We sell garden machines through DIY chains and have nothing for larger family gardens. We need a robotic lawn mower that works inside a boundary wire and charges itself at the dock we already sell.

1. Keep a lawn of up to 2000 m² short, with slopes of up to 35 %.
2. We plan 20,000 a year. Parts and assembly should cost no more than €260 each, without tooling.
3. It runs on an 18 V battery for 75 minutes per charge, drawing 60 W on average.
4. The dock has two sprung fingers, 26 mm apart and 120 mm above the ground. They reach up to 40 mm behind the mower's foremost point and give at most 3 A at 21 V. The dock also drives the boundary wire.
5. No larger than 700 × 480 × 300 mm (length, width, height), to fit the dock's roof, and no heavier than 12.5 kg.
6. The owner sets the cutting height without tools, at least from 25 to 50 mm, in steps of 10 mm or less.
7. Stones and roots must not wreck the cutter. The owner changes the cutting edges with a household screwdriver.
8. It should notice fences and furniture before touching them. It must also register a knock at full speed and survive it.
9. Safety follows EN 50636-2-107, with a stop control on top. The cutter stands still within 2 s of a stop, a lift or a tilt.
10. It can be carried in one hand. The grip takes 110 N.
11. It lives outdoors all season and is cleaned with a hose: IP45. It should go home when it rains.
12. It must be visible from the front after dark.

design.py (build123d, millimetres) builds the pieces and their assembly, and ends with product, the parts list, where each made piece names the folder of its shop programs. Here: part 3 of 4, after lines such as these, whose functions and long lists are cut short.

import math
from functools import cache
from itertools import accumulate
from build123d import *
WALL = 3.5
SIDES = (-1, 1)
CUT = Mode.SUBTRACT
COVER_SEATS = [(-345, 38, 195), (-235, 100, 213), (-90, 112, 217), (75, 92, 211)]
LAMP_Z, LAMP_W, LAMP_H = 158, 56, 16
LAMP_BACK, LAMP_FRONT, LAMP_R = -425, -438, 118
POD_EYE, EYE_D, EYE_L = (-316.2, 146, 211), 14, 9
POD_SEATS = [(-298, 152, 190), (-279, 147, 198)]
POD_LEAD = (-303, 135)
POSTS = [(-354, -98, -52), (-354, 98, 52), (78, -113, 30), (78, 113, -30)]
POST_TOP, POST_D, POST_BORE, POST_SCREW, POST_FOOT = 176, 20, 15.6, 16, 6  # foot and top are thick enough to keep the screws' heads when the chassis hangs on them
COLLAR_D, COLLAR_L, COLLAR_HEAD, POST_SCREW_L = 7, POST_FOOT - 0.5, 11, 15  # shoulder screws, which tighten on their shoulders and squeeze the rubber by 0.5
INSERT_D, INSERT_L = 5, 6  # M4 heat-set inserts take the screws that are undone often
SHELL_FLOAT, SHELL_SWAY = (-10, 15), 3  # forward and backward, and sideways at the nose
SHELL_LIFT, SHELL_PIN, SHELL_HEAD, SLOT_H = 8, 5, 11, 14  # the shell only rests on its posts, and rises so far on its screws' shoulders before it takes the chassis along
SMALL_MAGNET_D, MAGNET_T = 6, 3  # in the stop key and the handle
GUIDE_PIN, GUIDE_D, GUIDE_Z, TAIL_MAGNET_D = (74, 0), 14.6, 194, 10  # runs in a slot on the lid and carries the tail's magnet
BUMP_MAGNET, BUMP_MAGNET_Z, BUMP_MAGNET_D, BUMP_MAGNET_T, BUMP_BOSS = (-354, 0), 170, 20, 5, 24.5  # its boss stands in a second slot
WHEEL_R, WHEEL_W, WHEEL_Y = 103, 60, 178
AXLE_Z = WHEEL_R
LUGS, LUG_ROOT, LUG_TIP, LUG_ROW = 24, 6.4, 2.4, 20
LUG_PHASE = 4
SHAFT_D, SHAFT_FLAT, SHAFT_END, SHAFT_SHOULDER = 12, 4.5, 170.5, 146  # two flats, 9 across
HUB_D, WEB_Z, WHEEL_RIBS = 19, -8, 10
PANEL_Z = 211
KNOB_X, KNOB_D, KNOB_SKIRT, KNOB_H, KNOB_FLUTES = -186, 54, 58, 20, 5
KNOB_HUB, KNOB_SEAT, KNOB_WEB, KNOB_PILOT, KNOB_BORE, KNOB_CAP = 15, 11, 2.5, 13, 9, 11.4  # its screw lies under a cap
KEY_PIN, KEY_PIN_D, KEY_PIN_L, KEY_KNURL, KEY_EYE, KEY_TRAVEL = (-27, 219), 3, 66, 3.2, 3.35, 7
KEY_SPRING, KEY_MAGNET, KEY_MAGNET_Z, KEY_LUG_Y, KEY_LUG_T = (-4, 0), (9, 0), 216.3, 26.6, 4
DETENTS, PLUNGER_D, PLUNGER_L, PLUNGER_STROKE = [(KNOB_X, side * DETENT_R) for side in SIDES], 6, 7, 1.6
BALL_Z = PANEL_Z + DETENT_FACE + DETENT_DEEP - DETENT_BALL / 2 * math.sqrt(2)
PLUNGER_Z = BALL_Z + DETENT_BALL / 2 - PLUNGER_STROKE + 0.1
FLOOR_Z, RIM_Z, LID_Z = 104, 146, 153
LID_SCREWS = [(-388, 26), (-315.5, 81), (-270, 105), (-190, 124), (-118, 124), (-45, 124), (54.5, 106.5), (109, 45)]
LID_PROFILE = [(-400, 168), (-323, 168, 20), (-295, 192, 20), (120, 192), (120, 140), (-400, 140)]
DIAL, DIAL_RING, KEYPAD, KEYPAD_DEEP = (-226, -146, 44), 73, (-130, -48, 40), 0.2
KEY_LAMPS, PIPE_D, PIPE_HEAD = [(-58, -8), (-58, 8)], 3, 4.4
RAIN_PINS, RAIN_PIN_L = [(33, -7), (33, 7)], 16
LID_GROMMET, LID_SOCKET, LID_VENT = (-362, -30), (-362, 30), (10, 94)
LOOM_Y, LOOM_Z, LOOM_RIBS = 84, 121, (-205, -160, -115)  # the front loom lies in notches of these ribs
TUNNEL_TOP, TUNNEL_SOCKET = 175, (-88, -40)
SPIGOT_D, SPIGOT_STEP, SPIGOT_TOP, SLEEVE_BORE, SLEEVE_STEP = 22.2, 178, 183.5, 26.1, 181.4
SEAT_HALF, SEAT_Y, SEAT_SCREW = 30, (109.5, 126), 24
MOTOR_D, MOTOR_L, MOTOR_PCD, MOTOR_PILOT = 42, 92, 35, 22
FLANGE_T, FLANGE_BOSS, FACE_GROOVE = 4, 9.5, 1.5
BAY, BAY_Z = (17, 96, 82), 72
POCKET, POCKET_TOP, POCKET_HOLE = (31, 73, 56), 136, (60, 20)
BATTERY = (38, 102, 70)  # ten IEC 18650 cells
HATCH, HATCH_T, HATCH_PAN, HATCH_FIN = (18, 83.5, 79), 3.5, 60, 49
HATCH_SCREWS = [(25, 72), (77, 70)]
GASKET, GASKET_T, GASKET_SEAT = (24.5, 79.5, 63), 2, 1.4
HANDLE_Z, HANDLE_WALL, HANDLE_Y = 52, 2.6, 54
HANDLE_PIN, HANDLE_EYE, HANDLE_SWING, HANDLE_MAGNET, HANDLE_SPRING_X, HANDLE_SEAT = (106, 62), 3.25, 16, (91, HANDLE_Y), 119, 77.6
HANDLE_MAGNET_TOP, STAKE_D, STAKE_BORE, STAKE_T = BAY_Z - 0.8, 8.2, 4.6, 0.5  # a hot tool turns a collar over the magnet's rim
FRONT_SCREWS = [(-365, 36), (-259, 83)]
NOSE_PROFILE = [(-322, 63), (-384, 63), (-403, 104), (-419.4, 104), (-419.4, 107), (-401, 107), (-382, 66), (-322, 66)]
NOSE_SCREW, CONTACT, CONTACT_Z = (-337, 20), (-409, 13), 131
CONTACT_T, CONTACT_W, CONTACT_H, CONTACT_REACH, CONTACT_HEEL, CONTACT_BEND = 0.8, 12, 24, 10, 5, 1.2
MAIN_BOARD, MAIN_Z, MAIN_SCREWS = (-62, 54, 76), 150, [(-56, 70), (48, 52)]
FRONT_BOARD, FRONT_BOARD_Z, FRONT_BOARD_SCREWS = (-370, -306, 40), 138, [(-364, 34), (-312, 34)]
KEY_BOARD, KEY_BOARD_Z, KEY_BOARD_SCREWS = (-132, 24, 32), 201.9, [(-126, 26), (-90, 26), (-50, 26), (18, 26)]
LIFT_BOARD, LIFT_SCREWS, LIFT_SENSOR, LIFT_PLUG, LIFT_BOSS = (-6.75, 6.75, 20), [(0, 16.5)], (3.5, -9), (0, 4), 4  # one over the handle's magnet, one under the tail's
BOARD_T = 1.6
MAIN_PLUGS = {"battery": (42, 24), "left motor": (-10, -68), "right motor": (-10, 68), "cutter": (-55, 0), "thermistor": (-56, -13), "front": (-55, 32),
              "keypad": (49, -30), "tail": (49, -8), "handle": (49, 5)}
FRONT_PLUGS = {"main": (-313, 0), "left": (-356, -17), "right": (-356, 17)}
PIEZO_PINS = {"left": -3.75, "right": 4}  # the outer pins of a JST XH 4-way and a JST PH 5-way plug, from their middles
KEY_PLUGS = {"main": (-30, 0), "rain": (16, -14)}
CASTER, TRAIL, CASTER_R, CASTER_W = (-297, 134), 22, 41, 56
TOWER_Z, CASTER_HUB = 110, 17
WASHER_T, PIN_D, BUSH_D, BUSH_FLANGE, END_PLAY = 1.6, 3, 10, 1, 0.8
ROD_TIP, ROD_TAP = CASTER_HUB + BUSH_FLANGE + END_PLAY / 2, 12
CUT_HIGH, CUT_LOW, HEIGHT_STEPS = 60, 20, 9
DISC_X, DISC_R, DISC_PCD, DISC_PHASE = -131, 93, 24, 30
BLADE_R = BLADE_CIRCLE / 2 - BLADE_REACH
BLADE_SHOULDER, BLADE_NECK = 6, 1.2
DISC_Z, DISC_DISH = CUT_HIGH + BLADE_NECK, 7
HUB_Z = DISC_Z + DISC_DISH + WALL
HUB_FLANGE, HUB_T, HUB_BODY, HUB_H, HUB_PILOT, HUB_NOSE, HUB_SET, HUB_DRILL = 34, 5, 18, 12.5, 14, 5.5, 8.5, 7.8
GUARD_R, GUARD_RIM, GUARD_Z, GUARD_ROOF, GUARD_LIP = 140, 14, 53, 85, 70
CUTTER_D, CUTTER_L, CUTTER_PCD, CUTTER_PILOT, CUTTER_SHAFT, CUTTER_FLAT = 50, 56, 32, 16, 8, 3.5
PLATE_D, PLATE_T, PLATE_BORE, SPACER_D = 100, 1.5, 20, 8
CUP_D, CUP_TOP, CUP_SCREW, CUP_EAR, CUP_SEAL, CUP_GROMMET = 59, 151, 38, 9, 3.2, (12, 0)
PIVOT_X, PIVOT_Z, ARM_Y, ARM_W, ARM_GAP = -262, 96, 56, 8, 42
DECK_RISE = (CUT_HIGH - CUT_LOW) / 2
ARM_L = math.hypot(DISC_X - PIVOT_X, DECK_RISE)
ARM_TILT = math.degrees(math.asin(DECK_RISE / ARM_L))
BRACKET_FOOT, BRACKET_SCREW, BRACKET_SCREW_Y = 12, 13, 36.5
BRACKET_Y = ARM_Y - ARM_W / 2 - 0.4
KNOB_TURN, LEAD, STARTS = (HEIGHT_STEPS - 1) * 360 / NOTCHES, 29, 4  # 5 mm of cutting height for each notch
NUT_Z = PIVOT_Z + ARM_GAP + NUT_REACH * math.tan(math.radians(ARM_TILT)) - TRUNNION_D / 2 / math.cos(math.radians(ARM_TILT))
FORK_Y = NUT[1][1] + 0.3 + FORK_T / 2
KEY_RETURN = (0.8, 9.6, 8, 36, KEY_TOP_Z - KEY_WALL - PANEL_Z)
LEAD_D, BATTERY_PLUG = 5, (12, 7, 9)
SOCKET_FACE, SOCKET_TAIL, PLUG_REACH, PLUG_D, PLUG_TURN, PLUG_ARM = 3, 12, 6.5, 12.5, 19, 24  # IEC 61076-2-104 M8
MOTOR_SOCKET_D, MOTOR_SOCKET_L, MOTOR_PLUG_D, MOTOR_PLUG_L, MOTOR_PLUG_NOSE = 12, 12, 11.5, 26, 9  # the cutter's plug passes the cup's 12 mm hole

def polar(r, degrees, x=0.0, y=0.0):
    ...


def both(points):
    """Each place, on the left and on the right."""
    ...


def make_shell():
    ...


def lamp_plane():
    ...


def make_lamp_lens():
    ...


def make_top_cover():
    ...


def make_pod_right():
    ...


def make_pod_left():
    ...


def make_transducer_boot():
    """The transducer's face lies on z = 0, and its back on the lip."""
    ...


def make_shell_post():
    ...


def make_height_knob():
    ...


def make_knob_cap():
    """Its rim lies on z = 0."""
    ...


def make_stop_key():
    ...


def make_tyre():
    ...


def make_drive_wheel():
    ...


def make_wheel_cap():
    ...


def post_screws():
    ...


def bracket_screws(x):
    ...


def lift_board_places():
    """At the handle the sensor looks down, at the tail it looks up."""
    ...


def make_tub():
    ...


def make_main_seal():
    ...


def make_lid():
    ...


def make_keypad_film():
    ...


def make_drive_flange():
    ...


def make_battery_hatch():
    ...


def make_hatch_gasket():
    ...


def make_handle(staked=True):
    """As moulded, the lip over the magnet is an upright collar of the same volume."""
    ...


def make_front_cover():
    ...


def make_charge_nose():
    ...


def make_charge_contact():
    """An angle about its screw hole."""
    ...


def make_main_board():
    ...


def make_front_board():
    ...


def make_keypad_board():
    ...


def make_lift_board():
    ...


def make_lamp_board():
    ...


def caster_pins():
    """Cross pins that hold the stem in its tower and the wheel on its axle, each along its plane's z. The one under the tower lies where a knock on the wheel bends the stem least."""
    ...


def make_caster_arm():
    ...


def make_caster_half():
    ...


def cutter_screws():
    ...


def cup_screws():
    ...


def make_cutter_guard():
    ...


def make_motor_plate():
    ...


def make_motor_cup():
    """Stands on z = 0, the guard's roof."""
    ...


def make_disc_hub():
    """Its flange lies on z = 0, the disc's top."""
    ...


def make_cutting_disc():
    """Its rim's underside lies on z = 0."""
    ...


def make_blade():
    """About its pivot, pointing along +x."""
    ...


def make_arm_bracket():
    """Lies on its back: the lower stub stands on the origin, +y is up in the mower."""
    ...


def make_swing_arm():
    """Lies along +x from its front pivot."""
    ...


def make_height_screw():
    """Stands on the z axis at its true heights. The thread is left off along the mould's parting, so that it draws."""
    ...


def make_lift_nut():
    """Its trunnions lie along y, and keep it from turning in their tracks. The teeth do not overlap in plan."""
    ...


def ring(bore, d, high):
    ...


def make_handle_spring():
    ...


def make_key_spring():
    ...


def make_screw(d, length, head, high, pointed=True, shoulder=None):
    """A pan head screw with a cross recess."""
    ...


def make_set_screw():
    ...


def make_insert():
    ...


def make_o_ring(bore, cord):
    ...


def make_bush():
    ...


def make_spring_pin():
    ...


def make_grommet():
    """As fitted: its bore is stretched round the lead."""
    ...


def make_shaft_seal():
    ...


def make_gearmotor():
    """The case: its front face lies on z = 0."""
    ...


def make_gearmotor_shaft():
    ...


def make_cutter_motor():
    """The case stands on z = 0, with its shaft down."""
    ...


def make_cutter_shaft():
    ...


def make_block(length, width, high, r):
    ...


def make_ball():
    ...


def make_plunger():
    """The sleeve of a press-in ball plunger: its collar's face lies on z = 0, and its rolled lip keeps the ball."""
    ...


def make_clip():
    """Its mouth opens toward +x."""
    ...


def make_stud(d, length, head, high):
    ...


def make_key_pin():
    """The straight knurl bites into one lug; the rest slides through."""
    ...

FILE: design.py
def make_battery():
    (x0, x1, _), (x, y) = POCKET, POCKET_HOLE
    with BuildPart() as battery:
        add(make_block(*BATTERY, 9))
        with Locations((x - (x0 + x1) / 2, y, BATTERY[2])):
            add(make_block(*BATTERY_PLUG, 1))
    return battery.part


def make_loom_socket():
    with BuildPart() as socket:
        with BuildSketch(Plane.XZ):
            floor = SOCKET_FACE - 7
            Polygon((0, -SOCKET_TAIL), (5, -SOCKET_TAIL), (5, 0), (6.5, 0), (6.5, SOCKET_FACE), (4, SOCKET_FACE), (4, floor), (2.7, floor),
                    (2.7, SOCKET_FACE - 0.5), (0, SOCKET_FACE - 0.5), align=None)
        revolve(axis=Axis.Z)
    return socket.part


def make_socket_nut(bore, flats):
    with BuildPart() as nut:
        with BuildSketch():
            RegularPolygon(flats / 2, 6, major_radius=False)
            Circle(bore / 2, mode=CUT)
        extrude(amount=2.5)
    return nut.part


def make_cutter_socket():
    """Its flange bears on z = 0, with the mouth above and the thread below."""
    r, mouth = MOTOR_SOCKET_D / 2, MOTOR_PLUG_NOSE / 2
    with BuildPart() as socket:
        with BuildSketch(Plane.XZ):
            Polygon((0, -SOCKET_TAIL), (r, -SOCKET_TAIL), (r, 0), (r + 2.5, 0), (r + 2.5, SOCKET_FACE), (r, SOCKET_FACE), (r, MOTOR_SOCKET_L),
                    (mouth + 0.5, MOTOR_SOCKET_L), (mouth, MOTOR_SOCKET_L - 0.5), (mouth, 1.5), (0, 1.5), align=None)
        revolve(axis=Axis.Z)
    return socket.part


def make_cutter_plug():
    """Its shoulder lies on z = 0, and its lead leaves along +z."""
    r, nose, deep = MOTOR_PLUG_D / 2, MOTOR_PLUG_NOSE / 2 + 0.04, MOTOR_SOCKET_L - 2
    with BuildPart() as plug:
        with BuildSketch(Plane.XZ):
            Polygon((0, -deep), (nose - 0.5, -deep), (nose, 0.5 - deep), (nose, 0), (r, 0), (r, MOTOR_PLUG_L - 10), (LEAD_D / 2 + 1, MOTOR_PLUG_L), (0, MOTOR_PLUG_L), align=None)
        revolve(axis=Axis.Z)
    return plug.part


def make_loom_plug():
    """Its leads leave along +y."""
    r = PLUG_D / 2
    with BuildPart() as plug:
        with BuildSketch(Plane.XZ):
            Polygon((2.8, 0), (4, 0), (4, PLUG_REACH), (5, PLUG_REACH), (5, 11), (r, 11), (r, PLUG_TURN + r - 2), (r - 2, PLUG_TURN + r), (0, PLUG_TURN + r),
                    (0, 7), (2.8, 7), align=None)
        revolve(axis=Axis.Z)
        with BuildSketch(Plane.XZ):
            with Locations((0, PLUG_TURN)):
                Circle(r - 1)
        extrude(amount=-PLUG_ARM, taper=2)
    return plug.part


# ---------------------------------------------------------------- places


def down(p, z):
    """A screw at p whose head bears at z and whose shank points down."""
    return Pos(p[0], p[1], z)


def up(p, z):
    return Pos(p[0], p[1], z) * Rot(180, 0, 0)


def on_axle(side, y, turn=0.0):
    """On the drive axle, with z outward."""
    x, z = polar(1, turn)
    return Location(Plane((0, side * y, AXLE_Z), x_dir=(x, 0, z), z_dir=(0, side, 0)))


def on_wheel(side, y=WHEEL_Y):
    return on_axle(side, y, 270 - LUG_PHASE)


def on_caster(side):
    return Pos(CASTER[0], side * CASTER[1], 0)


def on_caster_axle(side, way, y):
    return on_caster(side) * Location(Plane((TRAIL, way * y, CASTER_R), x_dir=(1, 0, 0), z_dir=(0, way, 0)))


def on_blade(k, z):
    return Pos(DISC_X, 0, z) * Rot(0, 0, 180 + 120 * k) * Pos(BLADE_R, 0, 0)


def bracket_at(x, z, side):
    return Location(Plane((x, side * BRACKET_Y, z), x_dir=(-side, 0, 0), z_dir=(0, side, 0)))


def middle_of(size, z):
    return Pos((size[0] + size[1]) / 2, 0, z)


def copies(name, *numbers):
    """Names of copies: the first so many, or from one number to another."""
    first, last = numbers if len(numbers) == 2 else (1, numbers[0])
    return [f"{name}-{k}" for k in range(first, last + 1)]


if __name__ == "__main__":
    DECK_Z, ROOF_TOP, FLANGE_Y = PIVOT_Z + DECK_RISE, GUARD_ROOF + WALL, SEAT_Y[1]
    WEB_Y, LID_FRONT, LID_BACK, BATTERY_Z = WHEEL_Y + WEB_Z + WALL, LID_PROFILE[0][1], LID_PROFILE[3][1], HATCH_PAN + 2.5
    PLUG_Z = LID_FRONT + SOCKET_FACE - PLUG_REACH
    TUNNEL_ROOF, SHELL_SHOULDER, STUB_Y = TUNNEL_TOP - WALL, POST_FOOT + SHELL_LIFT, ARM_W + 0.6
    BRACKETS = [bracket_at(x, z, side) for x, z in ((PIVOT_X, PIVOT_Z), (DISC_X, DECK_Z)) for side in SIDES]
    screw_13, screw_16 = make_screw(4.2, 13, 8, 3.5), make_screw(4.2, 16, 8, 3.5)
    tiny_screw, small_screw = make_screw(2.2, 6.5, 4.2, 1.8), make_screw(2.9, 9.5, 5.5, 2.4)
    m4_8, m4_10 = make_screw(4, 8, 8, 3.1, False), make_screw(4, 10, 8, 3.1, False)
    m5_10, m5_16 = make_screw(5, 10, 9.5, 3.7, False), make_screw(5, 16, 9.5, 3.7, False)
    blade_screw = make_screw(4, BLADE_NECK + INSERT_L, 10, 2.2, False, (BLADE_SHOULDER, BLADE_NECK))
    post_screw = make_screw(4.2, POST_SCREW_L, COLLAR_HEAD, 3, True, (COLLAR_D, COLLAR_L))
    shell_screw = make_screw(4, SHELL_SHOULDER + INSERT_L, SHELL_HEAD, 2.5, False, (SHELL_PIN, SHELL_SHOULDER))
    tyre, wheel, cap, flange = make_tyre(), make_drive_wheel(), make_wheel_cap(), make_drive_flange()
    gearmotor, gearmotor_shaft, shaft_seal, face_ring = make_gearmotor(), make_gearmotor_shaft(), make_shaft_seal(), make_o_ring(44, 2)
    caster_arm, caster_half, bush, spring_pin = make_caster_arm(), make_caster_half(), make_bush(), make_spring_pin()
    washer, wheel_washer, insert, transducer = ring(8.4, 16, WASHER_T), ring(5.3, 15, 1), make_insert(), ring(0, EYE_D, EYE_L)
    bracket, swing_arm, blade, post = make_arm_bracket(), make_swing_arm(), make_blade(), make_shell_post()
    grommet, contact, rain_pin, light_pipe = make_grommet(), make_charge_contact(), make_stud(3, RAIN_PIN_L, 5.2, 1.8), make_stud(PIPE_D, 5.5, PIPE_HEAD, 0.8)
    seal_washer, plunger, ball, small_magnet = ring(4.1, 7, 1), make_plunger(), make_ball(), ring(0, SMALL_MAGNET_D, MAGNET_T)
    lift_board, handle_spring, boot = make_lift_board(), make_handle_spring(), make_transducer_boot()
    spacer, stub_washer = ring(4.2, SPACER_D, WALL), ring(4.3, 12, 1)
    assembly = Compound(children=[
        Pos() * make_tub(),  # Tub-1
        Pos() * make_main_seal(),  # Main seal-1
        Pos() * make_lid(),  # Lid-1
        *[down(p, LID_Z + WALL) * screw_16 for p in both(LID_SCREWS)],  # Lid screw
        down(LID_GROMMET, LID_FRONT) * grommet,  # Grommet-1
        up((DISC_X + CUP_GROMMET[0], 0), CUP_TOP - WALL) * grommet,  # Grommet-2
        up(TUNNEL_SOCKET, TUNNEL_ROOF) * make_cutter_socket(),  # Cutter socket-1
        down(TUNNEL_SOCKET, TUNNEL_TOP) * make_socket_nut(MOTOR_SOCKET_D, 15),  # Cutter socket nut-1
        up(TUNNEL_SOCKET, TUNNEL_ROOF - MOTOR_SOCKET_L) * make_cutter_plug(),  # Cutter plug-1
        down(LID_SOCKET, LID_FRONT) * make_loom_socket(),  # Loom socket-1
        down(LID_SOCKET, LID_FRONT - WALL - 2.5) * make_socket_nut(10, 12),  # Socket nut-1
        down(LID_SOCKET, PLUG_Z) * make_loom_plug(),  # Loom plug-1
        down(LID_VENT, LID_BACK) * ring(0, 12, 0.3),  # Vent membrane-1
        middle_of(MAIN_BOARD, MAIN_Z) * make_main_board(),  # Main board-1
        middle_of(FRONT_BOARD, FRONT_BOARD_Z) * make_front_board(),  # Front board-1
        middle_of(KEY_BOARD, KEY_BOARD_Z) * make_keypad_board(),  # Keypad board-1
        *[down(p, MAIN_Z + BOARD_T) * small_screw for p in both(MAIN_SCREWS)],  # Board screw
        *[down(p, FRONT_BOARD_Z + BOARD_T) * small_screw for p in both(FRONT_BOARD_SCREWS)],  # Board screw
        *[up(p, KEY_BOARD_Z) * tiny_screw for p in both(KEY_BOARD_SCREWS)],  # Keypad screw
        *[place * lift_board for place in lift_board_places()],  # Lift board
        *[place * up(p, 0) * tiny_screw for place in lift_board_places() for p in both(LIFT_SCREWS)],  # Lift board screw
        middle_of(KEYPAD, PANEL_Z - KEYPAD_DEEP) * make_keypad_film(),  # Keypad film-1
        *[down(p, PANEL_Z - KEYPAD_DEEP) * light_pipe for p in KEY_LAMPS],  # Light pipe
        *[down(p, PANEL_Z) * rain_pin for p in RAIN_PINS],  # Rain pin
        Pos() * make_stop_key(),  # Stop key-1
        Pos(KEY_PIN[0], 0, KEY_PIN[1]) * Rot(-90, 0, 0) * make_key_pin(),  # Key pin-1
        down(KEY_SPRING, PANEL_Z) * make_key_spring(),  # Key spring-1
        down(KEY_MAGNET, KEY_MAGNET_Z) * small_magnet,  # Key magnet-1
        Pos(KNOB_X, 0, PANEL_Z) * make_height_knob(),  # Height knob-1
        Pos(KNOB_X, 0, 0) * make_height_screw(),  # Height screw-1
        Pos(KNOB_X, 0, NUT_Z) * make_lift_nut(),  # Lift nut-1
        Pos(KNOB_X, 0, SPIGOT_TOP) * make_clip(),  # Screw clip-1
        down((KNOB_X, 0), PANEL_Z + KNOB_SEAT + KNOB_WEB) * screw_13,  # Knob screw-1
        Pos(KNOB_X, 0, PANEL_Z + KNOB_H - 0.7) * make_knob_cap(),  # Knob cap-1
        Pos(KNOB_X, 0, (SPIGOT_STEP + SLEEVE_STEP) / 2) * make_o_ring(22, 2.5),  # Sleeve O-ring-1
        *[down(p, PLUNGER_Z) * plunger for p in DETENTS],  # Detent sleeve
        *[down(p, BALL_Z) * ball for p in DETENTS],  # Detent ball
        middle_of(POCKET, BATTERY_Z) * make_battery(),  # Battery-1
        middle_of(POCKET, POCKET_TOP - 5) * Pos(0, -22, 0) * make_block(30, 50, 5, 3),  # Battery pad-1
        middle_of(GASKET, BAY_Z - GASKET_SEAT) * make_hatch_gasket(),  # Hatch gasket-1
        Pos() * make_battery_hatch(),  # Battery hatch-1
        *[up(p, BAY_Z - HATCH_T) * screw_13 for p in both(HATCH_SCREWS)],  # Hatch screw
        Pos() * make_handle(),  # Handle-1
        *[Pos(HANDLE_PIN[0], side * HANDLE_Y, HANDLE_PIN[1]) * Rot(90, 0, 0) * spring_pin for side in SIDES],  # Handle pin
        *[down(p, HANDLE_Z + HANDLE_WALL) * handle_spring for p in both([(HANDLE_SPRING_X, HANDLE_Y)])],  # Handle spring
        down(HANDLE_MAGNET, HANDLE_MAGNET_TOP - MAGNET_T) * small_magnet,  # Handle magnet-1
        Pos() * make_front_cover(),  # Front cover-1
        *[up(p, FLOOR_Z - WALL) * screw_13 for p in both(FRONT_SCREWS)],  # Front screw
        Pos() * make_charge_nose(),  # Charge nose-1
        *[up(p, NOSE_PROFILE[0][1]) * screw_13 for p in both([NOSE_SCREW])],  # Nose screw
        *[up(p, CONTACT_Z + CONTACT_T) * contact for p in both([CONTACT])],  # Charge contact
        *[down(p, CONTACT_Z + CONTACT_T) * small_screw for p in both([CONTACT])],  # Contact screw
        *[on_axle(side, FLANGE_Y) * gearmotor for side in SIDES],  # Gearmotor
        *[on_wheel(side, FLANGE_Y) * gearmotor_shaft for side in SIDES],  # Gearmotor shaft
        *[on_axle(side, FLANGE_Y) * flange for side in SIDES],  # Drive flange
        *[on_axle(side, FLANGE_Y + FACE_GROOVE / 2) * face_ring for side in SIDES],  # Flange O-ring
        *[on_axle(side, FLANGE_Y + 2.3) * shaft_seal for side in SIDES],  # Shaft seal
        *[on_axle(side, FLANGE_Y + FLANGE_T, 90 * k) * Pos(MOTOR_PCD / 2, 0, 0) * seal_washer for side in SIDES for k in range(4)],  # Sealing washer
        *[on_axle(side, FLANGE_Y + FLANGE_T + 1, 90 * k) * Pos(MOTOR_PCD / 2, 0, 0) * m4_10 for side in SIDES for k in range(4)],  # Gearmotor screw
        *[on_axle(side, FLANGE_Y + FLANGE_T, 90 * k) * Pos(SEAT_SCREW, SEAT_SCREW, 0) * screw_16 for side in SIDES for k in range(4)],  # Flange screw
        *[on_wheel(side) * wheel for side in SIDES],  # Drive wheel
        *[on_wheel(side) * Rot(0, 0, 180 / LUGS) * tyre for side in SIDES],  # Tyre
        *[on_wheel(side) * cap for side in SIDES],  # Wheel cap
        *[on_wheel(side, WEB_Y) * wheel_washer for side in SIDES],  # Wheel washer
        *[on_wheel(side, WEB_Y + 1) * m5_16 for side in SIDES],  # Wheel screw
        *[on_caster(side) * caster_arm for side in SIDES],  # Caster arm
        *[on_caster_axle(side, way, 0) * caster_half for side in SIDES for way in SIDES],  # Caster half
        *[on_caster_axle(side, way, CASTER_HUB) * bush for side in SIDES for way in SIDES],  # Wheel bush
        *[on_caster_axle(side, -1, ROD_TIP) * washer for side in SIDES],  # Axle washer
        *[on_caster_axle(side, 1, ROD_TIP) * wheel_washer for side in SIDES],  # End washer
        *[on_caster_axle(side, 1, ROD_TIP + 1) * m5_10 for side in SIDES],  # Axle screw
        *[on_caster(side) * place * bush for side in SIDES for place in (down((0, 0), RIM_Z), up((0, 0), TOWER_Z))],  # Stem bush
        *[on_caster(side) * place * washer for side in SIDES for place in (down((0, 0), RIM_Z + BUSH_FLANGE + END_PLAY), up((0, 0), TOWER_Z - BUSH_FLANGE))],  # Stem washer
        *[on_caster(side) * Location(p) * spring_pin for side in SIDES for p in caster_pins()],  # Caster pin
        *[place * bracket for place in BRACKETS],  # Arm bracket
        *[place * Pos(0, ARM_GAP, STUB_Y) * stub_washer for place in BRACKETS],  # Stub washer
        *[place * Pos(0, ARM_GAP, STUB_Y + 1) * screw_13 for place in BRACKETS],  # Stub screw
        *[up(p, PIVOT_Z - BRACKET_FOOT) * screw_13 for p in bracket_screws(PIVOT_X)],  # Bracket screw
        *[down(p, DECK_Z - BRACKET_FOOT + WALL) * screw_13 for p in bracket_screws(DISC_X)],  # Bracket screw
        *[Pos(PIVOT_X, 0, z) * Rot(0, -ARM_TILT, 0) * swing_arm for z in (PIVOT_Z + ARM_GAP, PIVOT_Z)],  # Swing arm
        Pos() * make_cutter_guard(),  # Cutter guard-1
        Pos(DISC_X, 0, ROOF_TOP - FACE_GROOVE / 2) * face_ring,  # Cutter O-ring-1
        Pos(DISC_X, 0, ROOF_TOP) * make_cutter_motor(),  # Cutter motor-1

        Pos(DISC_X, 0, ROOF_TOP) * make_cutter_shaft(),  # Cutter shaft-1
        *[Pos(DISC_X + x, y, GUARD_ROOF) * spacer for x, y in cutter_screws()],  # Motor spacer
        Pos(DISC_X, 0, GUARD_ROOF - PLATE_T) * make_motor_plate(),  # Motor plate-1
        *[up((DISC_X + x, y), GUARD_ROOF - PLATE_T) * m4_10 for x, y in cutter_screws()],  # Cutter screw
        Pos(DISC_X, 0, ROOF_TOP + CUP_SEAL / 2) * make_o_ring(55, 2.5),  # Cup O-ring-1
        Pos(DISC_X, 0, ROOF_TOP) * make_motor_cup(),  # Motor cup-1
        *[down(p, ROOF_TOP + CUP_EAR + WALL) * screw_13 for p in cup_screws()],  # Cup screw
        Pos(DISC_X, 0, HUB_Z) * make_disc_hub(),  # Disc hub-1
        Pos(DISC_X - CUTTER_FLAT - 5, 0, HUB_Z + HUB_SET) * Rot(0, -90, 0) * make_set_screw(),  # Set screw-1
        Pos(DISC_X, 0, DISC_Z) * make_cutting_disc(),  # Cutting disc-1
        *[up(polar(DISC_PCD / 2, DISC_PHASE + 120 * k, DISC_X), DISC_Z + DISC_DISH) * m4_8 for k in range(3)],  # Disc screw
        *[on_blade(k, DISC_Z) * Rot(180, 0, 0) * insert for k in range(3)],  # Blade insert
        *[on_blade(k, CUT_HIGH) * blade for k in range(3)],  # Blade
        *[on_blade(k, CUT_HIGH) * Rot(180, 0, 0) * blade_screw for k in range(3)],  # Blade screw
        *[Pos(x, y, RIM_Z) * Rot(0, 0, turn) * post for x, y, turn in POSTS],  # Shell post
        *[down(p, RIM_Z + COLLAR_L) * post_screw for p in post_screws()],  # Post screw
        *[up(p, POST_TOP - SHELL_SHOULDER) * shell_screw for p in POSTS],  # Shell screw
        Pos() * make_shell(),  # Shell-1
        *[up(p, POST_TOP) * insert for p in POSTS],  # Shell insert
        down(BUMP_MAGNET, BUMP_MAGNET_Z) * ring(0, BUMP_MAGNET_D, BUMP_MAGNET_T),  # Bump magnet-1
        down(GUIDE_PIN, GUIDE_Z) * ring(0, TAIL_MAGNET_D, MAGNET_T),  # Tail magnet-1
        Pos() * make_top_cover(),  # Top cover-1
        *[up(p, p[2] - 2.5) * screw_13 for p in both(COVER_SEATS)],  # Cover screw
        Location(lamp_plane()) * make_lamp_lens(),  # Lamp lens-1
        Location(lamp_plane().offset(-BOARD_T)) * make_lamp_board(),  # Lamp board-1
        Pos() * make_pod_left(),  # Left pod-1
        Pos() * make_pod_right(),  # Right pod-1
        *[up(p, p[2] - 2.5) * screw_13 for p in both(POD_SEATS)],  # Pod screw
        *[Pos(p) * Rot(0, 90, 0) * transducer for p in both([POD_EYE])],  # Transducer
        *[Pos(p) * Rot(0, 90, 0) * boot for p in both([POD_EYE])],  # Transducer boot
    ])

    BLACK, WHITE, X, Y, Z = "#1d1d1f plastic", "white plastic", [1, 0, 0], [0, 1, 0], [0, 0, 1]
    ABOVE, BELOW, AHEAD = Z, [0, 0, -1], [-1, 0, 0]
    GEARMOTOR = "brushless planetary gear motor 42 mm, 18 V 25 W, 96:1, 35 rpm, 3 N m, two output ball bearings, Hall sensors, shaft 12 with two flats and an M5 hole"
    CUTTER = "brushless motor 50 mm, 18 V 50 W, 2300 rpm, 0.17 N m, sealed ball bearings, Hall sensors, thermistor"
    SOCKET = "circular connector M8 A, 6 pins, panel, front mount, with its sealing ring, 30 V, 1.5 A, IP67"
    MOTOR_SOCKET = "sealed motor connector, 9 pins (3 of 15 A, 6 for signals), keyed, panel socket M12 x 1 with its sealing ring, 48 V, IP67"
    PLUNGER = "ball plunger 6 x 7, smooth with a collar, to press in, stainless, spring 6.5 to 13 N"
    SPRING_PIN = {"bought": "spring pin ISO 8752 3 x 16, stainless", "material": "stainless steel", "finish": "stainless steel", "grams": 0.55}
    LARGE_WASHER = {"bought": "large washer ISO 7093 M5 x 15", "material": "stainless steel", "finish": "stainless steel", "grams": 1.2}
    BUSH = {"bought": "flanged plain bush 8 x 10 x 10, flange 15, plastic", "material": "filled pa6 with solid lubricant", "finish": "dark grey plastic", "grams": 0.55}

    def made(name, material, finish, **more):
        return {name: {"folder": name.lower().replace(" ", "_"), "material": material, "finish": finish, **more}}

    def bought(size, *names, finish="stainless steel"):
        return {name: {"bought": size, "finish": finish} for name in names}

    def tapped(d, pitch, places, z0, z1, male=False):
        return [{"male": male, "d": d, "pitch": pitch, "from": [*p, z0], "to": [*p, z1]} for p in places]

    def put(names, way=None, travel=60, **more):
        return {"put": [names] if isinstance(names, str) else names, **({"from": way, "travel": travel} if way else {}), **more}

    def drive_steps(k, side):
        out, four = [0, side, 0], (4 * k - 3, 4 * k)
        unit = [put([f"Gearmotor-{k}", f"Gearmotor shaft-{k}"]), put(f"Flange O-ring-{k}", out), put(f"Drive flange-{k}", out), put(f"Shaft seal-{k}", out),
                put(copies("Sealing washer", *four), out), put(copies("Gearmotor screw", *four), out)]
        return [{"group": f"drive {k}", "steps": unit}, put(f"@drive {k}", out, 130), put(copies("Flange screw", *four), out)]

    def wheel_steps(k, side):
        out = [0, side, 0]
        return [{"group": f"wheel {k}", "steps": [put(f"Drive wheel-{k}"), put(f"Tyre-{k}", out, 80)]}, put(f"@wheel {k}", out, 80),
                put(f"Wheel washer-{k}", out), put(f"Wheel screw-{k}", out), put(f"Wheel cap-{k}", out)]

    def caster_steps(k):
        near, far, pins = 2 * k - 1, 2 * k, copies("Caster pin", 3 * k - 2, 3 * k)
        roller = [put(f"Caster half-{near}"), put(f"Caster half-{far}", Y), put(f"Wheel bush-{near}", [0, -1, 0]), put(f"Wheel bush-{far}", Y)]
        fork = [put(f"Caster arm-{k}"), put(pins[1], Y, 30), put(pins[2], X, 30), put(f"Stem washer-{far}", ABOVE), put(f"Axle washer-{k}", Y),
                put(f"@roller {k}", Y, 70), put(f"End washer-{k}", Y, 30), put(f"Axle screw-{k}", Y, 30)]
        return [{"group": f"roller {k}", "steps": roller}, {"group": f"caster {k}", "steps": fork}, put(f"@caster {k}", BELOW, 110),
                put(f"Stem washer-{near}", ABOVE, 20), put(pins[0], X, 20)]

    def on_board(plugs, name, z, shift=0):
        return [plugs[name][0], plugs[name][1] + shift, z]

    def lift_plug(k, shift):
        x, y, z = (lift_board_places()[k] * Pos(*LIFT_PLUG, 0)).position
        return [x, y + shift, z]

    def lead(d, finish, *points):
        return {"d": d, "finish": finish, "through": [list(p) for p in points]}

    def shell_loom(strand):
        """The slack loop in which the shell's three leads leave their plug: the shell lifts far enough to unscrew it."""
        dx, dz = polar(1.3, 90 + 120 * strand)
        return [("chassis", [LID_SOCKET[0] + dx, LID_SOCKET[1] + PLUG_ARM, PLUG_Z + PLUG_TURN + dz], Y), ("chassis", [-347, 70 - dx, 177 + dz], X),
                ("chassis", [-331 - dx, 52, 177 + dz], [0.1, -1, 0.1]), ("shell", [-324 - dx, 18, 187 + dz], [0.1, -1, 0.3])]

    def charge_lead(core):
        """Out through the lid's grommet, and down to the charge nose."""
        (x, y), dx = LID_GROMMET, 0.95 * core
        return [("chassis", [x + dx, y, LID_FRONT - WALL - 4], ABOVE), ("chassis", [x + dx, y, LID_FRONT + 2], ABOVE), ("chassis", [-366 + dx, -46, 186], [-0.3, -1, 0]),
                ("chassis", [-378 + dx, -62, 170], [-0.6, 0, -1]), ("chassis", [-396 + dx, -48, 150], [-0.4, 1, -0.6]), ("chassis", [-401 + dx, -26, 140], [0, 1, -0.2])]

    MAIN_TOP, FRONT_TOP = MAIN_Z + BOARD_T, FRONT_BOARD_Z + BOARD_T
    HANDS = ((1, -1, "left"), (2, 1, "right"))

    product = {
        "name": "Robotic lawn mower for 2000 m2",
        "yearly": 20000,
        "pieces": {
            **made("Shell", "ASA", BLACK), **made("Top cover", "ASA", WHITE), **made("Left pod", "ASA", BLACK), **made("Right pod", "ASA", BLACK),
            **made("Lamp lens", "PC", "clear"), **made("Shell post", "rubber EPDM", "black rubber"),
            **made("Tub", "PP-GF30", BLACK), **made("Lid", "PC-ABS", BLACK), **made("Main seal", "silicone", "grey rubber"),
            **made("Keypad film", "PET", "#26262a plastic"), **made("Stop key", "ASA", "#b81c1c plastic"), **made("Height knob", "ASA", WHITE),
            **made("Height screw", "acetal (POM)", WHITE), **made("Lift nut", "PA6", BLACK),
            **made("Battery hatch", "PP-GF30", BLACK), **made("Hatch gasket", "foam", "black foam"), **made("Handle", "PP-GF30", BLACK, set=True),
            **made("Front cover", "PP-GF30", BLACK), **made("Charge nose", "PA6-GF30", BLACK), **made("Charge contact", "brass C260", "nickel"),
            **made("Drive flange", "PA6-GF30", BLACK), **made("Drive wheel", "PP-GF30", BLACK), **made("Tyre", "TPE", "black rubber"), **made("Wheel cap", "ASA", BLACK),
            **made("Caster arm", "stainless steel 304", "stainless steel",
                   threads=[{"male": False, "d": 5, "pitch": 0.8, "from": [TRAIL, ROD_TIP, CASTER_R], "to": [TRAIL, ROD_TIP - ROD_TAP, CASTER_R]}]),
            **made("Caster half", "ASA", BLACK),
            **made("Arm bracket", "acetal (POM)", BLACK), **made("Swing arm", "PA6-GF30", BLACK), **made("Cutter guard", "PP-GF30", BLACK),
            **made("Motor cup", "PP-GF30", BLACK),
            **made("Disc hub", "aluminium 6061-T6", "black anodised aluminium", threads=[*tapped(4, 0.7, [polar(DISC_PCD / 2, DISC_PHASE + 120 * k) for k in range(3)], 0, HUB_T),
                   {"male": False, "d": 4, "pitch": 0.7, "from": [-HUB_BODY / 2, 0, HUB_SET], "to": [-CUTTER_FLAT, 0, HUB_SET]}]),
            **made("Cutting disc", "PA6-GF30", BLACK), **made("Blade", "stainless steel 420", "stainless steel"),
            **made("Handle spring", "stainless steel 304", "stainless steel"), **made("Key spring", "stainless steel 304", "stainless steel"),
            **made("Main board", "FR4", "green"), **made("Front board", "FR4", "green"), **made("Keypad board", "FR4", "green"), **made("Lamp board", "FR4", "white"),
            **made("Lift board", "FR4", "green"), **made("Knob cap", "ASA", WHITE), **made("Transducer boot", "silicone", "black rubber"),
            **made("Motor plate", "aluminium 5052-H32", "aluminium"),
            "Gearmotor": {"bought": GEARMOTOR, "material": "steel", "finish": "zinc steel", "grams": 650,
                          "threads": tapped(4, 0.7, [polar(MOTOR_PCD / 2, 90 * k) for k in range(4)], 0, -8)},
            "Gearmotor shaft": {"bought": GEARMOTOR, "material": "steel", "finish": "steel", "grams": 55,
                                "threads": tapped(5, 0.8, [(0, 0)], SHAFT_END - FLANGE_Y, SHAFT_END - FLANGE_Y - 14)},
            "Cutter motor": {"bought": CUTTER, "material": "steel", "finish": "zinc steel", "grams": 505,
                             "threads": tapped(4, 0.7, cutter_screws(), 0, 7)},
            "Cutter shaft": {"bought": CUTTER, "material": "steel", "finish": "steel", "grams": 24},
            "Battery": {"bought": "lithium-ion battery pack 5S2P 18650, 18 V (20 V max) 5.0 Ah, shrink-wrapped, with protection board, thermistor and keyed plug", "finish": "blue plastic", "grams": 520},
            "Battery pad": {"bought": "self-adhesive foam pad 50 x 30 x 5", "material": "foam", "finish": "black foam", "grams": 1},
            "Transducer": {"bought": "sealed ultrasonic transducer 14 x 9, 40 kHz", "material": "aluminium", "finish": "dark grey paint", "grams": 4},
            "Rain pin": {"bought": "stainless round head rivet DIN 660 3 x 16, as a rain electrode", "material": "stainless steel 304",
                         "finish": "stainless steel", "grams": 1.1},
            "Light pipe": {"bought": "panel light pipe 3 x 5.5, head 4.4, clear", "material": "PC", "finish": "clear", "grams": 0.06},
            "Vent membrane": {"bought": "acoustic vent 12 x 0.3, a membrane on a self-adhesive polyester carrier, IP67", "material": "PET",
                              "finish": "dark grey plastic", "grams": 0.03},
            "Loom socket": {"bought": SOCKET, "material": "brass, nickel plated", "finish": "nickel", "grams": 6.3,
                            "threads": [*tapped(10, 0.75, [(0, 0)], -SOCKET_TAIL, 0, True), *tapped(8, 1, [(0, 0)], SOCKET_FACE - 7, SOCKET_FACE)]},
            "Socket nut": {"bought": SOCKET, "material": "brass, nickel plated", "finish": "nickel", "grams": 1, "threads": tapped(10, 0.75, [(0, 0)], 0, 2.5)},
            "Loom plug": {"bought": "circular cable plug M8 A, 6 pins, angled, moulded onto its leads, 30 V, 1.5 A, IP67", "material": "pa66",
                          "finish": "black plastic", "grams": 6,
                          "threads": tapped(8, 1, [(0, 0)], 0, PLUG_REACH, True)},
            "Cutter socket": {"bought": MOTOR_SOCKET, "material": "pa66", "finish": "black plastic", "grams": 5,
                              "threads": tapped(MOTOR_SOCKET_D, 1, [(0, 0)], -SOCKET_TAIL, 0, True)},
            "Cutter socket nut": {"bought": MOTOR_SOCKET, "material": "brass, nickel plated", "finish": "nickel", "grams": 1.7,
                                  "threads": tapped(MOTOR_SOCKET_D, 1, [(0, 0)], 0, 2.5)},
            "Cutter plug": {"bought": "sealed motor cable plug, 9 pins (3 of 15 A, 6 for signals), keyed, moulded onto its lead, 48 V, IP67", "material": "pa66",
                            "finish": "black plastic", "grams": 5},
            "Detent sleeve": {"bought": PLUNGER, "material": "stainless steel", "finish": "stainless steel", "grams": 0.6},
            "Detent ball": {"bought": PLUNGER, "material": "hardened steel", "finish": "stainless steel", "grams": 0.5},
            "Motor spacer": {"bought": "aluminium round spacer M4 x 3.5, plain, outside 8", "material": "aluminium", "finish": "aluminium", "grams": 0.35},
            "Stub washer": {"bought": "large washer ISO 7093 M4 x 12", "material": "stainless steel", "finish": "stainless steel", "grams": 0.8},
            "Post screw": {"bought": "thread-forming shoulder screw for rubber mounts 4.2 x 15, shoulder 7 x 5.5, head 11", "material": "stainless steel",
                           "finish": "stainless steel", "grams": 4.3,
                           "threads": tapped(4.2, -1.8, [(0, 0)], -COLLAR_L, -POST_SCREW_L, True)},
            "Shell screw": {"bought": "shoulder screw for rubber mounts M4 x 20, shoulder 5 x 14, head 11", "material": "stainless steel",
                            "finish": "stainless steel", "grams": 4.3,
                            "threads": tapped(4, 0.7, [(0, 0)], -SHELL_SHOULDER, -SHELL_SHOULDER - INSERT_L, True)},
            "Sealing washer": {"bought": "self-centring bonded seal M4, 4.1 x 7 x 1, stainless with a nitrile lip", "material": "stainless steel",
                               "finish": "stainless steel", "grams": 0.14},
            "Blade screw": {"bought": "mower blade screw M4 x 7, shoulder 6 x 1.2, with thread lock", "material": "steel", "finish": "blackened steel", "grams": 2,
                            "threads": tapped(4, 0.7, [(0, 0)], -BLADE_NECK, -BLADE_NECK - INSERT_L, True)},
            "Shaft seal": {"bought": "rotary shaft seal 12 x 22 x 7, type AS, nbr", "material": "rubber", "finish": "black rubber", "grams": 4.1},
            "Grommet": {"bought": "push-in sealing grommet, EPDM, for a 12 mm hole and a 5 mm cable (bore 4.3 when free), 3.5 mm panel", "material": "rubber",
                        "finish": "black rubber", "grams": 0.9},
            "Key pin": {"bought": "knurled hinge pin for plastics 3 x 66, stainless", "material": "stainless steel", "finish": "stainless steel", "grams": 3.7},
            "Caster pin": SPRING_PIN, "Handle pin": SPRING_PIN,
            "Wheel washer": LARGE_WASHER, "End washer": LARGE_WASHER, "Wheel bush": BUSH, "Stem bush": BUSH,
            **bought("TAPPING 4.2x13", "Hatch screw", "Front screw", "Nose screw", "Bracket screw", "Cup screw", "Cover screw", "Pod screw", "Stub screw", "Knob screw"),
            **bought("TAPPING 4.2x16", "Lid screw", "Flange screw"),
            **bought("TAPPING 2.9x9.5", "Board screw", "Contact screw"), **bought("TAPPING 2.2x6.5", "Keypad screw", "Lift board screw"),
            # Machine screws and the set screw go in with thread lock
            **bought("ISO7045 M4x8", "Disc screw"), **bought("ISO7045 M4x10", "Gearmotor screw", "Cutter screw"), **bought("ISO7045 M5x16", "Wheel screw"),
            **bought("ISO7045 M5x10", "Axle screw"), **bought("ISO4026 M4x5", "Set screw"),
            **bought("ISO7089 M8", "Axle washer", "Stem washer"), **bought("DIN6799 12", "Screw clip"), **bought("INSERT M4x6", "Blade insert", "Shell insert", finish="brass"),
            **bought("MAGNET 6x3", "Key magnet", "Handle magnet", finish="nickel"), **bought("MAGNET 10x3", "Tail magnet", finish="nickel"),
            **bought("MAGNET 20x5", "Bump magnet", finish="nickel"),
            **bought("ORING 44x2", "Flange O-ring", "Cutter O-ring", finish="black rubber"), **bought("ORING 22x2.5", "Sleeve O-ring", finish="black rubber"),
            **bought("ORING 55x2.5", "Cup O-ring", finish="black rubber"),
        },
        "bodies": {
            "chassis": ["Tub-1"],
            **{f"{hand} wheel": [f"{name}-{k}" for name in ("Gearmotor shaft", "Drive wheel", "Tyre", "Wheel cap", "Wheel washer", "Wheel screw")] for k, _, hand in HANDS},
            **{f"{hand} caster": [f"Caster arm-{k}", *copies("Caster pin", 3 * k - 2, 3 * k), *copies("Stem washer", 2 * k - 1, 2 * k), f"Axle washer-{k}",
                                  f"End washer-{k}", f"Axle screw-{k}"] for k, _, hand in HANDS},
            **{f"{hand} roller": [*copies("Caster half", 2 * k - 1, 2 * k), *copies("Wheel bush", 2 * k - 1, 2 * k)] for k, _, hand in HANDS},
            "knob": ["Height knob-1", "Height screw-1", "Knob screw-1", "Knob cap-1", "Screw clip-1"],
            "handle": ["Handle-1", "Handle magnet-1", *copies("Handle pin", 2)],
            "nut": ["Lift nut-1"],
            **{f"{hand} detent": [f"Detent ball-{k}"] for k, _, hand in HANDS},
            "upper arm": ["Swing arm-1"],
            "lower arm": ["Swing arm-2"],
            "deck": ["Cutter guard-1", "Cutter motor-1", "Cutter O-ring-1", "Motor cup-1", "Cup O-ring-1", "Grommet-2", *copies("Cup screw", 2),
                     "Motor plate-1", *copies("Motor spacer", 4), *copies("Stub washer", 3, 4), *copies("Stub screw", 3, 4),
                     *copies("Cutter screw", 4), *copies("Arm bracket", 3, 4), *copies("Bracket screw", 5, 8)],
            "disc": ["Cutter shaft-1", "Disc hub-1", "Set screw-1", "Cutting disc-1", *copies("Disc screw", 3), *copies("Blade insert", 3), *copies("Blade screw", 3)],
            **{f"blade {k}": [f"Blade-{k}"] for k in (1, 2, 3)},
            "key": ["Stop key-1", "Key magnet-1"],
            "shell": ["Shell-1", "Top cover-1", "Left pod-1", "Right pod-1", "Lamp lens-1", "Lamp board-1", "Bump magnet-1", "Tail magnet-1",
                      *copies("Transducer", 2), *copies("Transducer boot", 2), *copies("Cover screw", 8), *copies("Pod screw", 4),
                      *copies("Shell insert", 4), *copies("Shell screw", 4)],
        },
        "joins": [
            *([f"Stem bush-{k}", "Tub-1", "press"] for k in range(1, 5)),
            *([f"Wheel bush-{k}", f"Caster half-{k}", "press"] for k in range(1, 5)),
            *([f"Caster pin-{k}", f"Caster arm-{(k + 2) // 3}", "press"] for k in range(1, 7)),
            *([f"Blade insert-{k}", "Cutting disc-1", "press"] for k in (1, 2, 3)),  # knurled, and melted in with a hot tip
            *([f"Shell insert-{k}", "Shell-1", "press"] for k in range(1, 5)),  # likewise
            *(join for k in (1, 2) for join in ([f"Caster half-{2 * k - 1}", f"Caster half-{2 * k}", "weld"], [f"Tyre-{k}", f"Drive wheel-{k}", "overmould"],
                [f"Wheel cap-{k}", f"Drive wheel-{k}", "snap"],
                                                [f"Shaft seal-{k}", f"Drive flange-{k}", "press"], [f"Rain pin-{k}", "Lid-1", "glue"], [f"Light pipe-{k}", "Lid-1", "glue"])),
            ["Key pin-1", "Lid-1", "press"], ["Key magnet-1", "Stop key-1", "glue"], ["Bump magnet-1", "Shell-1", "glue"], ["Keypad film-1", "Lid-1", "glue"],
            ["Vent membrane-1", "Lid-1", "glue"],
            ["Battery pad-1", "Battery-1", "glue"], ["Tail magnet-1", "Shell-1", "glue"], ["Handle-1", "Handle magnet-1", "stake"], ["Lamp lens-1", "Top cover-1", "glue"],
            ["Knob cap-1", "Height knob-1", "press"], ["Cutter plug-1", "Cutter socket-1", "press"],
            *(join for k, _, hand in HANDS for join in ([f"Transducer-{k}", f"Transducer boot-{k}", "press"], [f"Transducer boot-{k}", f"{hand.title()} pod-1", "press"],
                                                        [f"Handle pin-{k}", "Handle-1", "press"], [f"Detent sleeve-{k}", "Lid-1", "press"])),
            ["Lamp board-1", "Lamp lens-1", "glue"],  # sealed all round, and lacquered behind
        ],
        "joints": [
            *({"name": f"{hand} drive", "type": "hinge", "on": "chassis", "moves": f"{hand} wheel", "at": [0, side * WHEEL_Y, AXLE_Z], "axis": Y} for _, side, hand in HANDS),
            *({"name": f"{hand} swivel", "type": "hinge", "on": "chassis", "moves": f"{hand} caster", "at": [CASTER[0], side * CASTER[1], TOWER_Z],
               "axis": Z} for _, side, hand in HANDS),
            *({"name": f"{hand} caster axle", "type": "hinge", "on": f"{hand} caster", "moves": f"{hand} roller",
               "at": [CASTER[0] + TRAIL, side * CASTER[1], CASTER_R], "axis": Y} for _, side, hand in HANDS),
            {"name": "height", "type": "hinge", "on": "chassis", "moves": "knob", "at": [KNOB_X, 0, PANEL_Z], "axis": Z, "range": [0, KNOB_TURN],
             "holds_by": ["Detent ball-1", "Height knob-1"]},  # both balls hold it
            *({"name": f"{hand} detent", "type": "slide", "on": "chassis", "moves": f"{hand} detent", "at": [*DETENTS[k - 1], BALL_Z], "axis": Z,
               "range": [-1.5, 0]} for k, _, hand in HANDS),
            {"name": "lift", "type": "slide", "on": "chassis", "moves": "nut", "at": [KNOB_X, 0, NUT_Z], "axis": Z, "range": [-LEAD * KNOB_TURN / 360, 0]},
            {"name": "deck swing", "type": "hinge", "on": "chassis", "moves": "upper arm", "at": [PIVOT_X, 0, PIVOT_Z + ARM_GAP], "axis": Y},
            {"name": "lower swing", "type": "hinge", "on": "chassis", "moves": "lower arm", "at": [PIVOT_X, 0, PIVOT_Z], "axis": Y},
            {"name": "deck level", "type": "hinge", "on": "upper arm", "moves": "deck", "at": [DISC_X, 0, DECK_Z + ARM_GAP], "axis": Y},
            {"name": "cutter", "type": "hinge", "on": "deck", "moves": "disc", "at": [DISC_X, 0, HUB_Z], "axis": Z},
            *({"name": f"blade swing {k + 1}", "type": "hinge", "on": "disc", "moves": f"blade {k + 1}", "at": list(on_blade(k, CUT_HIGH).position),
               "axis": Z} for k in range(3)),
            {"name": "stop", "type": "hinge", "on": "chassis", "moves": "key", "at": [KEY_PIN[0], 0, KEY_PIN[1]], "axis": Y, "range": [0, KEY_TRAVEL]},
            {"name": "carry", "type": "hinge", "on": "chassis", "moves": "handle", "at": [HANDLE_PIN[0], 0, HANDLE_PIN[1]], "axis": [0, -1, 0], "range": [0, HANDLE_SWING]},
            # The posts also let the nose sway sideways, and either end of the shell rises by SHELL_LIFT when the mower is picked up by it
            {"name": "bump", "type": "slide", "on": "chassis", "moves": "shell", "at": [*GUIDE_PIN, GUIDE_Z + 3], "axis": X, "range": list(SHELL_FLOAT), "lifts_off": True},
        ],
        "couples": [{"follows": "lift", "drive": "height", "ratio": -LEAD / 360, "starts": STARTS, "between": ["Lift nut-1", "Height screw-1"]}],
        "loops": [{"between": ["lower arm", "deck"], "at": [DISC_X, 0, DECK_Z], "axis": Y},
                  {"type": "slot", "between": ["upper arm", "nut"], "at": [KNOB_X, FORK_Y, NUT_Z], "axis": Y,
                   "along": [(DISC_X - PIVOT_X) / ARM_L, 0, DECK_RISE / ARM_L]}],
        "followers": [{"joint": f"{hand} detent", "between": [f"Detent ball-{k}", "Height knob-1"], "toward": 1} for k, _, hand in HANDS],
        "stops": [*({"joint": "height", "at": end, "between": ["Height knob-1", "Lid-1"]} for end in (0, KNOB_TURN)),
                  *({"joint": "stop", "at": end, "between": ["Stop key-1", "Lid-1"]} for end in (0, KEY_TRAVEL)),
                  *({"joint": "carry", "at": end, "between": ["Handle-1", "Tub-1"]} for end in (0, HANDLE_SWING)),
                  *({"joint": "bump", "at": end, "between": ["Shell-1", "Lid-1"]} for end in SHELL_FLOAT)],
        "springs": [{"copy": "Key spring-1", "from": ["chassis", [*KEY_SPRING, PANEL_Z]], "to": ["key", [*KEY_SPRING, PANEL_Z + KEY_RETURN[4]]]},
                    *({"copy": f"Handle spring-{k}", "from": ["handle", [HANDLE_SPRING_X, side * HANDLE_Y, HANDLE_Z + HANDLE_WALL]],
                       "to": ["chassis", [HANDLE_SPRING_X, side * HANDLE_Y, HANDLE_SEAT]]} for k, side, _ in HANDS),
                    # The posts bring the shell back by their stiffness across, in shear and bending, not by their stretch from end to end
                    *({"copy": f"Shell post-{k}", "from": ["chassis", [x, y, RIM_Z]], "to": ["shell", [x, y, POST_TOP]]} for k, (x, y, _) in enumerate(POSTS, 1))],
        "drives": [*({"joint": f"{hand} drive", "by": [f"Gearmotor-{k}", f"Gearmotor shaft-{k}"], "rated": 3, "peak": 6, "speed": 210} for k, _, hand in HANDS),
                   {"joint": "cutter", "by": ["Cutter motor-1", "Cutter shaft-1"], "rated": 0.17, "peak": 0.24, "speed": 13800}],
        # It steers by the difference of its two wheel speeds
        "rolls": {"along": AHEAD, "wheels": [["left drive", "Tyre-1"], ["right drive", "Tyre-2"], ["left caster axle", "Caster half-1", "Caster half-2"],
            ["right caster axle", "Caster half-3", "Caster half-4"]]},
        # Rails. Battery, 18 V (sold as 20 V max; 21 V at the end of a charge), 9 A peak: battery lead to the main board's 10 A fuse, then the main switch, a
        # transistor that the keypad's power key latches on and off (held for 3 s, also against the controller). Off, the bridges are dead and the pack gives
        # 25 uA. Behind the switch: the bridges and a 12 V 0.1 A regulator (gate drives). A 5 V 1 A step-down converter is fed from there or from the dock,
        # through a diode each, so a flat or switched-off mower wakes and charges; the Hall sensors and all other boards run on it or on 3.3 V made from it.
        # Left and right gearmotor, 1.4 A rated and 2.5 A peak, and the cutter motor, 2.8 A rated and 4 A peak: a three-phase bridge each on the main board,
        # limited to 2.4 and 4.1 A, with a shunt that the controller reads. Each lead has three phases and the Hall sensors; the cutter's also has its
        # thermistor, and is plugged into a sealed socket in the tunnel's roof.
        # Stop key: its magnet, north pole down, gives 6 mT at two Hall sensors on the keypad board, and 17 when pressed. Each has a window comparator of its
        # own, which passes 3 to 9 mT only, so a lost or reversed magnet stops too. Over the keypad lead each clears a latch on the main board at once; either
        # latch takes the enable from all bridges and shorts the cutter's windings, which halts the disc within 2 s. Only the start key sets them again.
        # Bump and lift: a 3D Hall sensor under each of three magnets. The shell's nose (front board) tells bumps, and falls from 9 to 5 mT when lifted; its
        # tail (lift board under the lid) falls from 33 to 7 mT, and the handle (lift board in the tub) from 16 to 6, before a wheel leaves the ground. A weak
        # field or a silent sensor counts as a lift, and brakes the cutter. The firmware is no part of this design.
        # Boundary wire: two coils. These, the transducers and the headlamp hang on the front board, which the front loom joins to the main board.
        # Charging, from the dock's supply, which limits it to 3 A: contacts, charge lead, front board, front loom, and a switch on the main board that opens
        # when the pack is full. Rain pins: keypad board. Tilt: accelerometer on the main board.
        # The charge lead ends in ring tags under the contacts' screws, and the rain leads in push-on sockets
        "cables": [
            # The battery's lead lies in a loop, on which the pack comes out of its pocket to be unplugged
            lead(4.5, "black rubber", ("chassis", [*POCKET_HOLE, BATTERY_Z + BATTERY[2] + BATTERY_PLUG[2]], ABOVE), ("chassis", [62, 46, 172], [0, 1, 0.1]),
                 ("chassis", [32, 88, 177], AHEAD), ("chassis", [18, 62, 182], [0.6, -1, 0.1]), ("chassis", [32, 42, 185], [0.6, -1, 0]),
                 ("chassis", on_board(MAIN_PLUGS, "battery", MAIN_TOP), BELOW)),
            # Each lift board has two twisted pairs: supply and bus
            *(lead(1.8, "grey rubber", ("chassis", lift_plug(0, side), ABOVE), ("chassis", [85, 34 + side, 135], [0, -0.2, 1]),
                   ("chassis", [74, 6 + side, 162], [-1, -0.6, 0.4]), ("chassis", [58, 4 + side, 170], AHEAD),
                   ("chassis", on_board(MAIN_PLUGS, "handle", MAIN_TOP, side), BELOW)) for side in SIDES),
            *(lead(1.8, "grey rubber", ("chassis", lift_plug(1, side), BELOW), ("chassis", [82, 2, 170 - side], [0.4, -1, 0]),
                   ("chassis", [72, -22, 172 - side], [-1, -0.3, 0]), ("chassis", [54, -16, 172 - side], [-0.6, 1, -0.2]),
                   ("chassis", on_board(MAIN_PLUGS, "tail", MAIN_TOP, -side), BELOW)) for side in SIDES),
            *(lead(LEAD_D, "black rubber", ("chassis", [-7, side * (FLANGE_Y - MOTOR_L), AXLE_Z + 13], [0, -side, 0]),
                   ("chassis", [-25, side * 15, 118], AHEAD), ("chassis", [-43, side * 35, 122], [0, side, 0.1]),
                   ("chassis", [-36, side * 82, 135], [0.4, side, 0.6]), ("chassis", [-22, side * 102, 160], [0.3, 0, 1]), ("chassis", [-14, side * 86, 178], [0.2, -side, 0]),
                   ("chassis", on_board(MAIN_PLUGS, f"{hand} motor", MAIN_TOP), BELOW)) for _, side, hand in HANDS),
            # The cutter's lead is 170 long from grommet to plug: it arches into the dome and hangs in a wide loop behind the cup
            lead(LEAD_D, "black rubber", ("deck", [DISC_X + CUP_GROMMET[0], 0, ROOF_TOP + CUTTER_L], ABOVE),
                 ("deck", [DISC_X + CUP_GROMMET[0], 0, CUP_TOP + 2], ABOVE), ("deck", [-102, 12, 174], [1, 0.65, 0]), ("deck", [-83, 22, 160], [0.5, 0.15, -1]),
                 ("chassis", [-81, -15, 110], [-0.2, -1, 0]), ("chassis", [*TUNNEL_SOCKET, TUNNEL_ROOF - MOTOR_SOCKET_L - MOTOR_PLUG_L], ABOVE)),
            *(lead(d, "black rubber", ("chassis", [TUNNEL_SOCKET[0], TUNNEL_SOCKET[1] + dy, TUNNEL_ROOF + SOCKET_TAIL], ABOVE),
                   ("chassis", [-73, -28 + 2 * dy, 196], [1, 1, 0]), ("chassis", on_board(MAIN_PLUGS, name, MAIN_TOP), BELOW))
              for name, d, dy in (("cutter", 4, 1), ("thermistor", 1.6, -3))),
            lead(LEAD_D, "grey rubber", ("chassis", on_board(MAIN_PLUGS, "front", MAIN_TOP), ABOVE), ("chassis", [-57, 52, 178], Y),
                 ("chassis", [-68, LOOM_Y, 152], [-0.4, 0, -1]),
                 *(("chassis", [x, LOOM_Y, LOOM_Z], AHEAD) for x in (LOOM_RIBS[-1] + 10, LOOM_RIBS[0] - 10)), ("chassis", [-250, 82, 142], [-1, 0, 0.8]),
                 ("chassis", [-283, 77, 162], [-1, -0.4, 0]),
                 ("chassis", [-304, 30, 165], [-0.2, -1, 0]), ("chassis", on_board(FRONT_PLUGS, "main", FRONT_TOP), BELOW)),
            lead(3, "grey rubber", ("chassis", on_board(MAIN_PLUGS, "keypad", MAIN_TOP), ABOVE), ("chassis", [28, -40, 176], [-1, -0.3, 0]),
                 ("chassis", [-2, -10, 172], Y), ("chassis", [-14, 22, 174], [-1, 0.2, 0]),
                 ("chassis", on_board(KEY_PLUGS, "main", KEY_BOARD_Z), ABOVE)),
            *(lead(1.2, "white rubber", ("chassis", [x, y, PANEL_Z - RAIN_PIN_L], BELOW), ("chassis", [25, (y - 14) / 2, 184], AHEAD),
                   ("chassis", on_board(KEY_PLUGS, "rain", KEY_BOARD_Z, y / 7), ABOVE)) for x, y in RAIN_PINS),

            *(lead(2, "white rubber", ("chassis", on_board(FRONT_PLUGS, hand, FRONT_TOP, PIEZO_PINS[hand]), ABOVE),
                   ("chassis", [-345, side * 13, 158], [1, -side * 0.6, 0]), ("chassis", [-334, 19 + side * 3, 155], [0, 1, -0.4]),
                   ("chassis", [-351, 33 + side, 148], AHEAD),
                   ("chassis", [LID_SOCKET[0], LID_SOCKET[1] + side * 1.2, LID_FRONT - SOCKET_TAIL], ABOVE)) for _, side, hand in HANDS),
            *(lead(2.2, "black rubber", *shell_loom(side), *way, ("shell", [-305, side * 112, 184], [0, side, -0.3]), ("shell", [POD_LEAD[0], side * POD_LEAD[1], 198], ABOVE),
                   ("shell", [POD_EYE[0] + EYE_L, side * (POD_EYE[1] - 3), POD_EYE[2] + 3], [-0.7, side * 0.7, 0.5])) for side, way in ((-1,
                       [("shell", [-314, -55, 194], [0.2, -1, 0])]), (1, [("shell", [-308, 2, 201], X), ("shell", [-298, 55, 202], Y)]))),
            lead(2.2, "black rubber", *shell_loom(0), ("shell", [-338, -21, 187], AHEAD), ("shell", [-378, -23, 184], [-1, 0.2, -0.2]),
                 ("shell", [-402, -6, 172], [-1, 0.3, -1]), ("shell", [LAMP_BACK + BOARD_T, 0, LAMP_Z], AHEAD)),
            lead(LEAD_D, "black rubber", *charge_lead(0)),  # the sheath round the next two
            *(lead(1.8, finish, ("chassis", on_board(FRONT_PLUGS, "left", FRONT_TOP, 2.5 + side * 1.25), ABOVE), *charge_lead(side),
                   ("chassis", [CONTACT[0] + 4, side * CONTACT[1], CONTACT_Z + CONTACT_T], [-0.3, 0.5, -1])) for side, finish in ((-1, "black rubber"), (1, "red rubber"))),
        ],
        "order": [
            put("Tub-1"), put(["Stem bush-1", "Stem bush-3"], ABOVE, 20), put(["Stem bush-2", "Stem bush-4"], BELOW, 20),
            put("Cutter socket-1", BELOW, 90), put("Cutter socket nut-1", ABOVE, 20), put("Sleeve O-ring-1", ABOVE, 20),
            {"group": "lifter", "steps": [put("Height screw-1"), put("Lift nut-1", BELOW, 45, lead=LEAD, at=[KNOB_X, 0, NUT_Z])]},
            put("@lifter", BELOW, 130), put("Screw clip-1", AHEAD, 30),
            *drive_steps(1, -1), *drive_steps(2, 1), *caster_steps(1), *caster_steps(2),
            put(["Main board-1", "Front board-1", "Lift board-1"], ABOVE, 90), put([*copies("Board screw", 8), *copies("Lift board screw", 2)], ABOVE, 90), put("Main seal-1", ABOVE),
            {"group": "key", "steps": [put("Stop key-1"), put("Key magnet-1", BELOW, 20)]},
            {"group": "lid", "steps": [put("Lid-1"), put(["Grommet-1", "Loom socket-1", "Vent membrane-1", *copies("Rain pin", 2), *copies("Light pipe", 2),
                "Key spring-1"], ABOVE, 30), put("Keypad film-1", ABOVE, 30),
                                       *(put([f"Detent sleeve-{k}", f"Detent ball-{k}"], ABOVE, 20) for k in (1, 2)),
                                       put(["Socket nut-1", "Keypad board-1", "Lift board-2"], BELOW),
                                       put([*copies("Keypad screw", 8), *copies("Lift board screw", 3, 4)], BELOW), put("@key", ABOVE, 40), put("Key pin-1", Y, 80)]},
            put("@lid", ABOVE, 80), put(copies("Lid screw", 16), ABOVE),
            put("Height knob-1", ABOVE, 40), put("Knob screw-1", ABOVE, 40), put("Knob cap-1", ABOVE, 20),
            {"group": "arms", "steps": [put(copies("Swing arm", 2)),
                                        *(step for k, side, way in ((1, -1, -1), (2, 1, -1), (3, -1, 1), (4, 1, 1)) for step in (
                                            put(f"Arm bracket-{k}", path=[[0, -side * 12, 0], [way * 60, 0, 0]]),
                                            put(f"Stub washer-{k}", [0, side, 0], 20), put(f"Stub screw-{k}", [0, side, 0], 30)))]},
            {"group": "cup", "steps": [put("Motor cup-1"), put("Grommet-2", BELOW, 70)]},  # the motor's plug is passed out through the cup, and draws the grommet in
            {"group": "deck", "steps": [put("Cutter guard-1"), put(["Cutter O-ring-1", *copies("Motor spacer", 4)], ABOVE), put(["Cutter motor-1", "Cutter shaft-1"], ABOVE),
                                        put("Motor plate-1", BELOW), put(copies("Cutter screw", 4), BELOW), put("Cup O-ring-1", ABOVE, 80), put("@cup", ABOVE, 80),
                                        put(copies("Cup screw", 2), ABOVE, 80), put("@arms", ABOVE, 90), put(copies("Bracket screw", 5, 8), ABOVE, 80)]},
            put("Cutter plug-1", BELOW, 70),  # with the deck held 100 mm off, which its lead allows
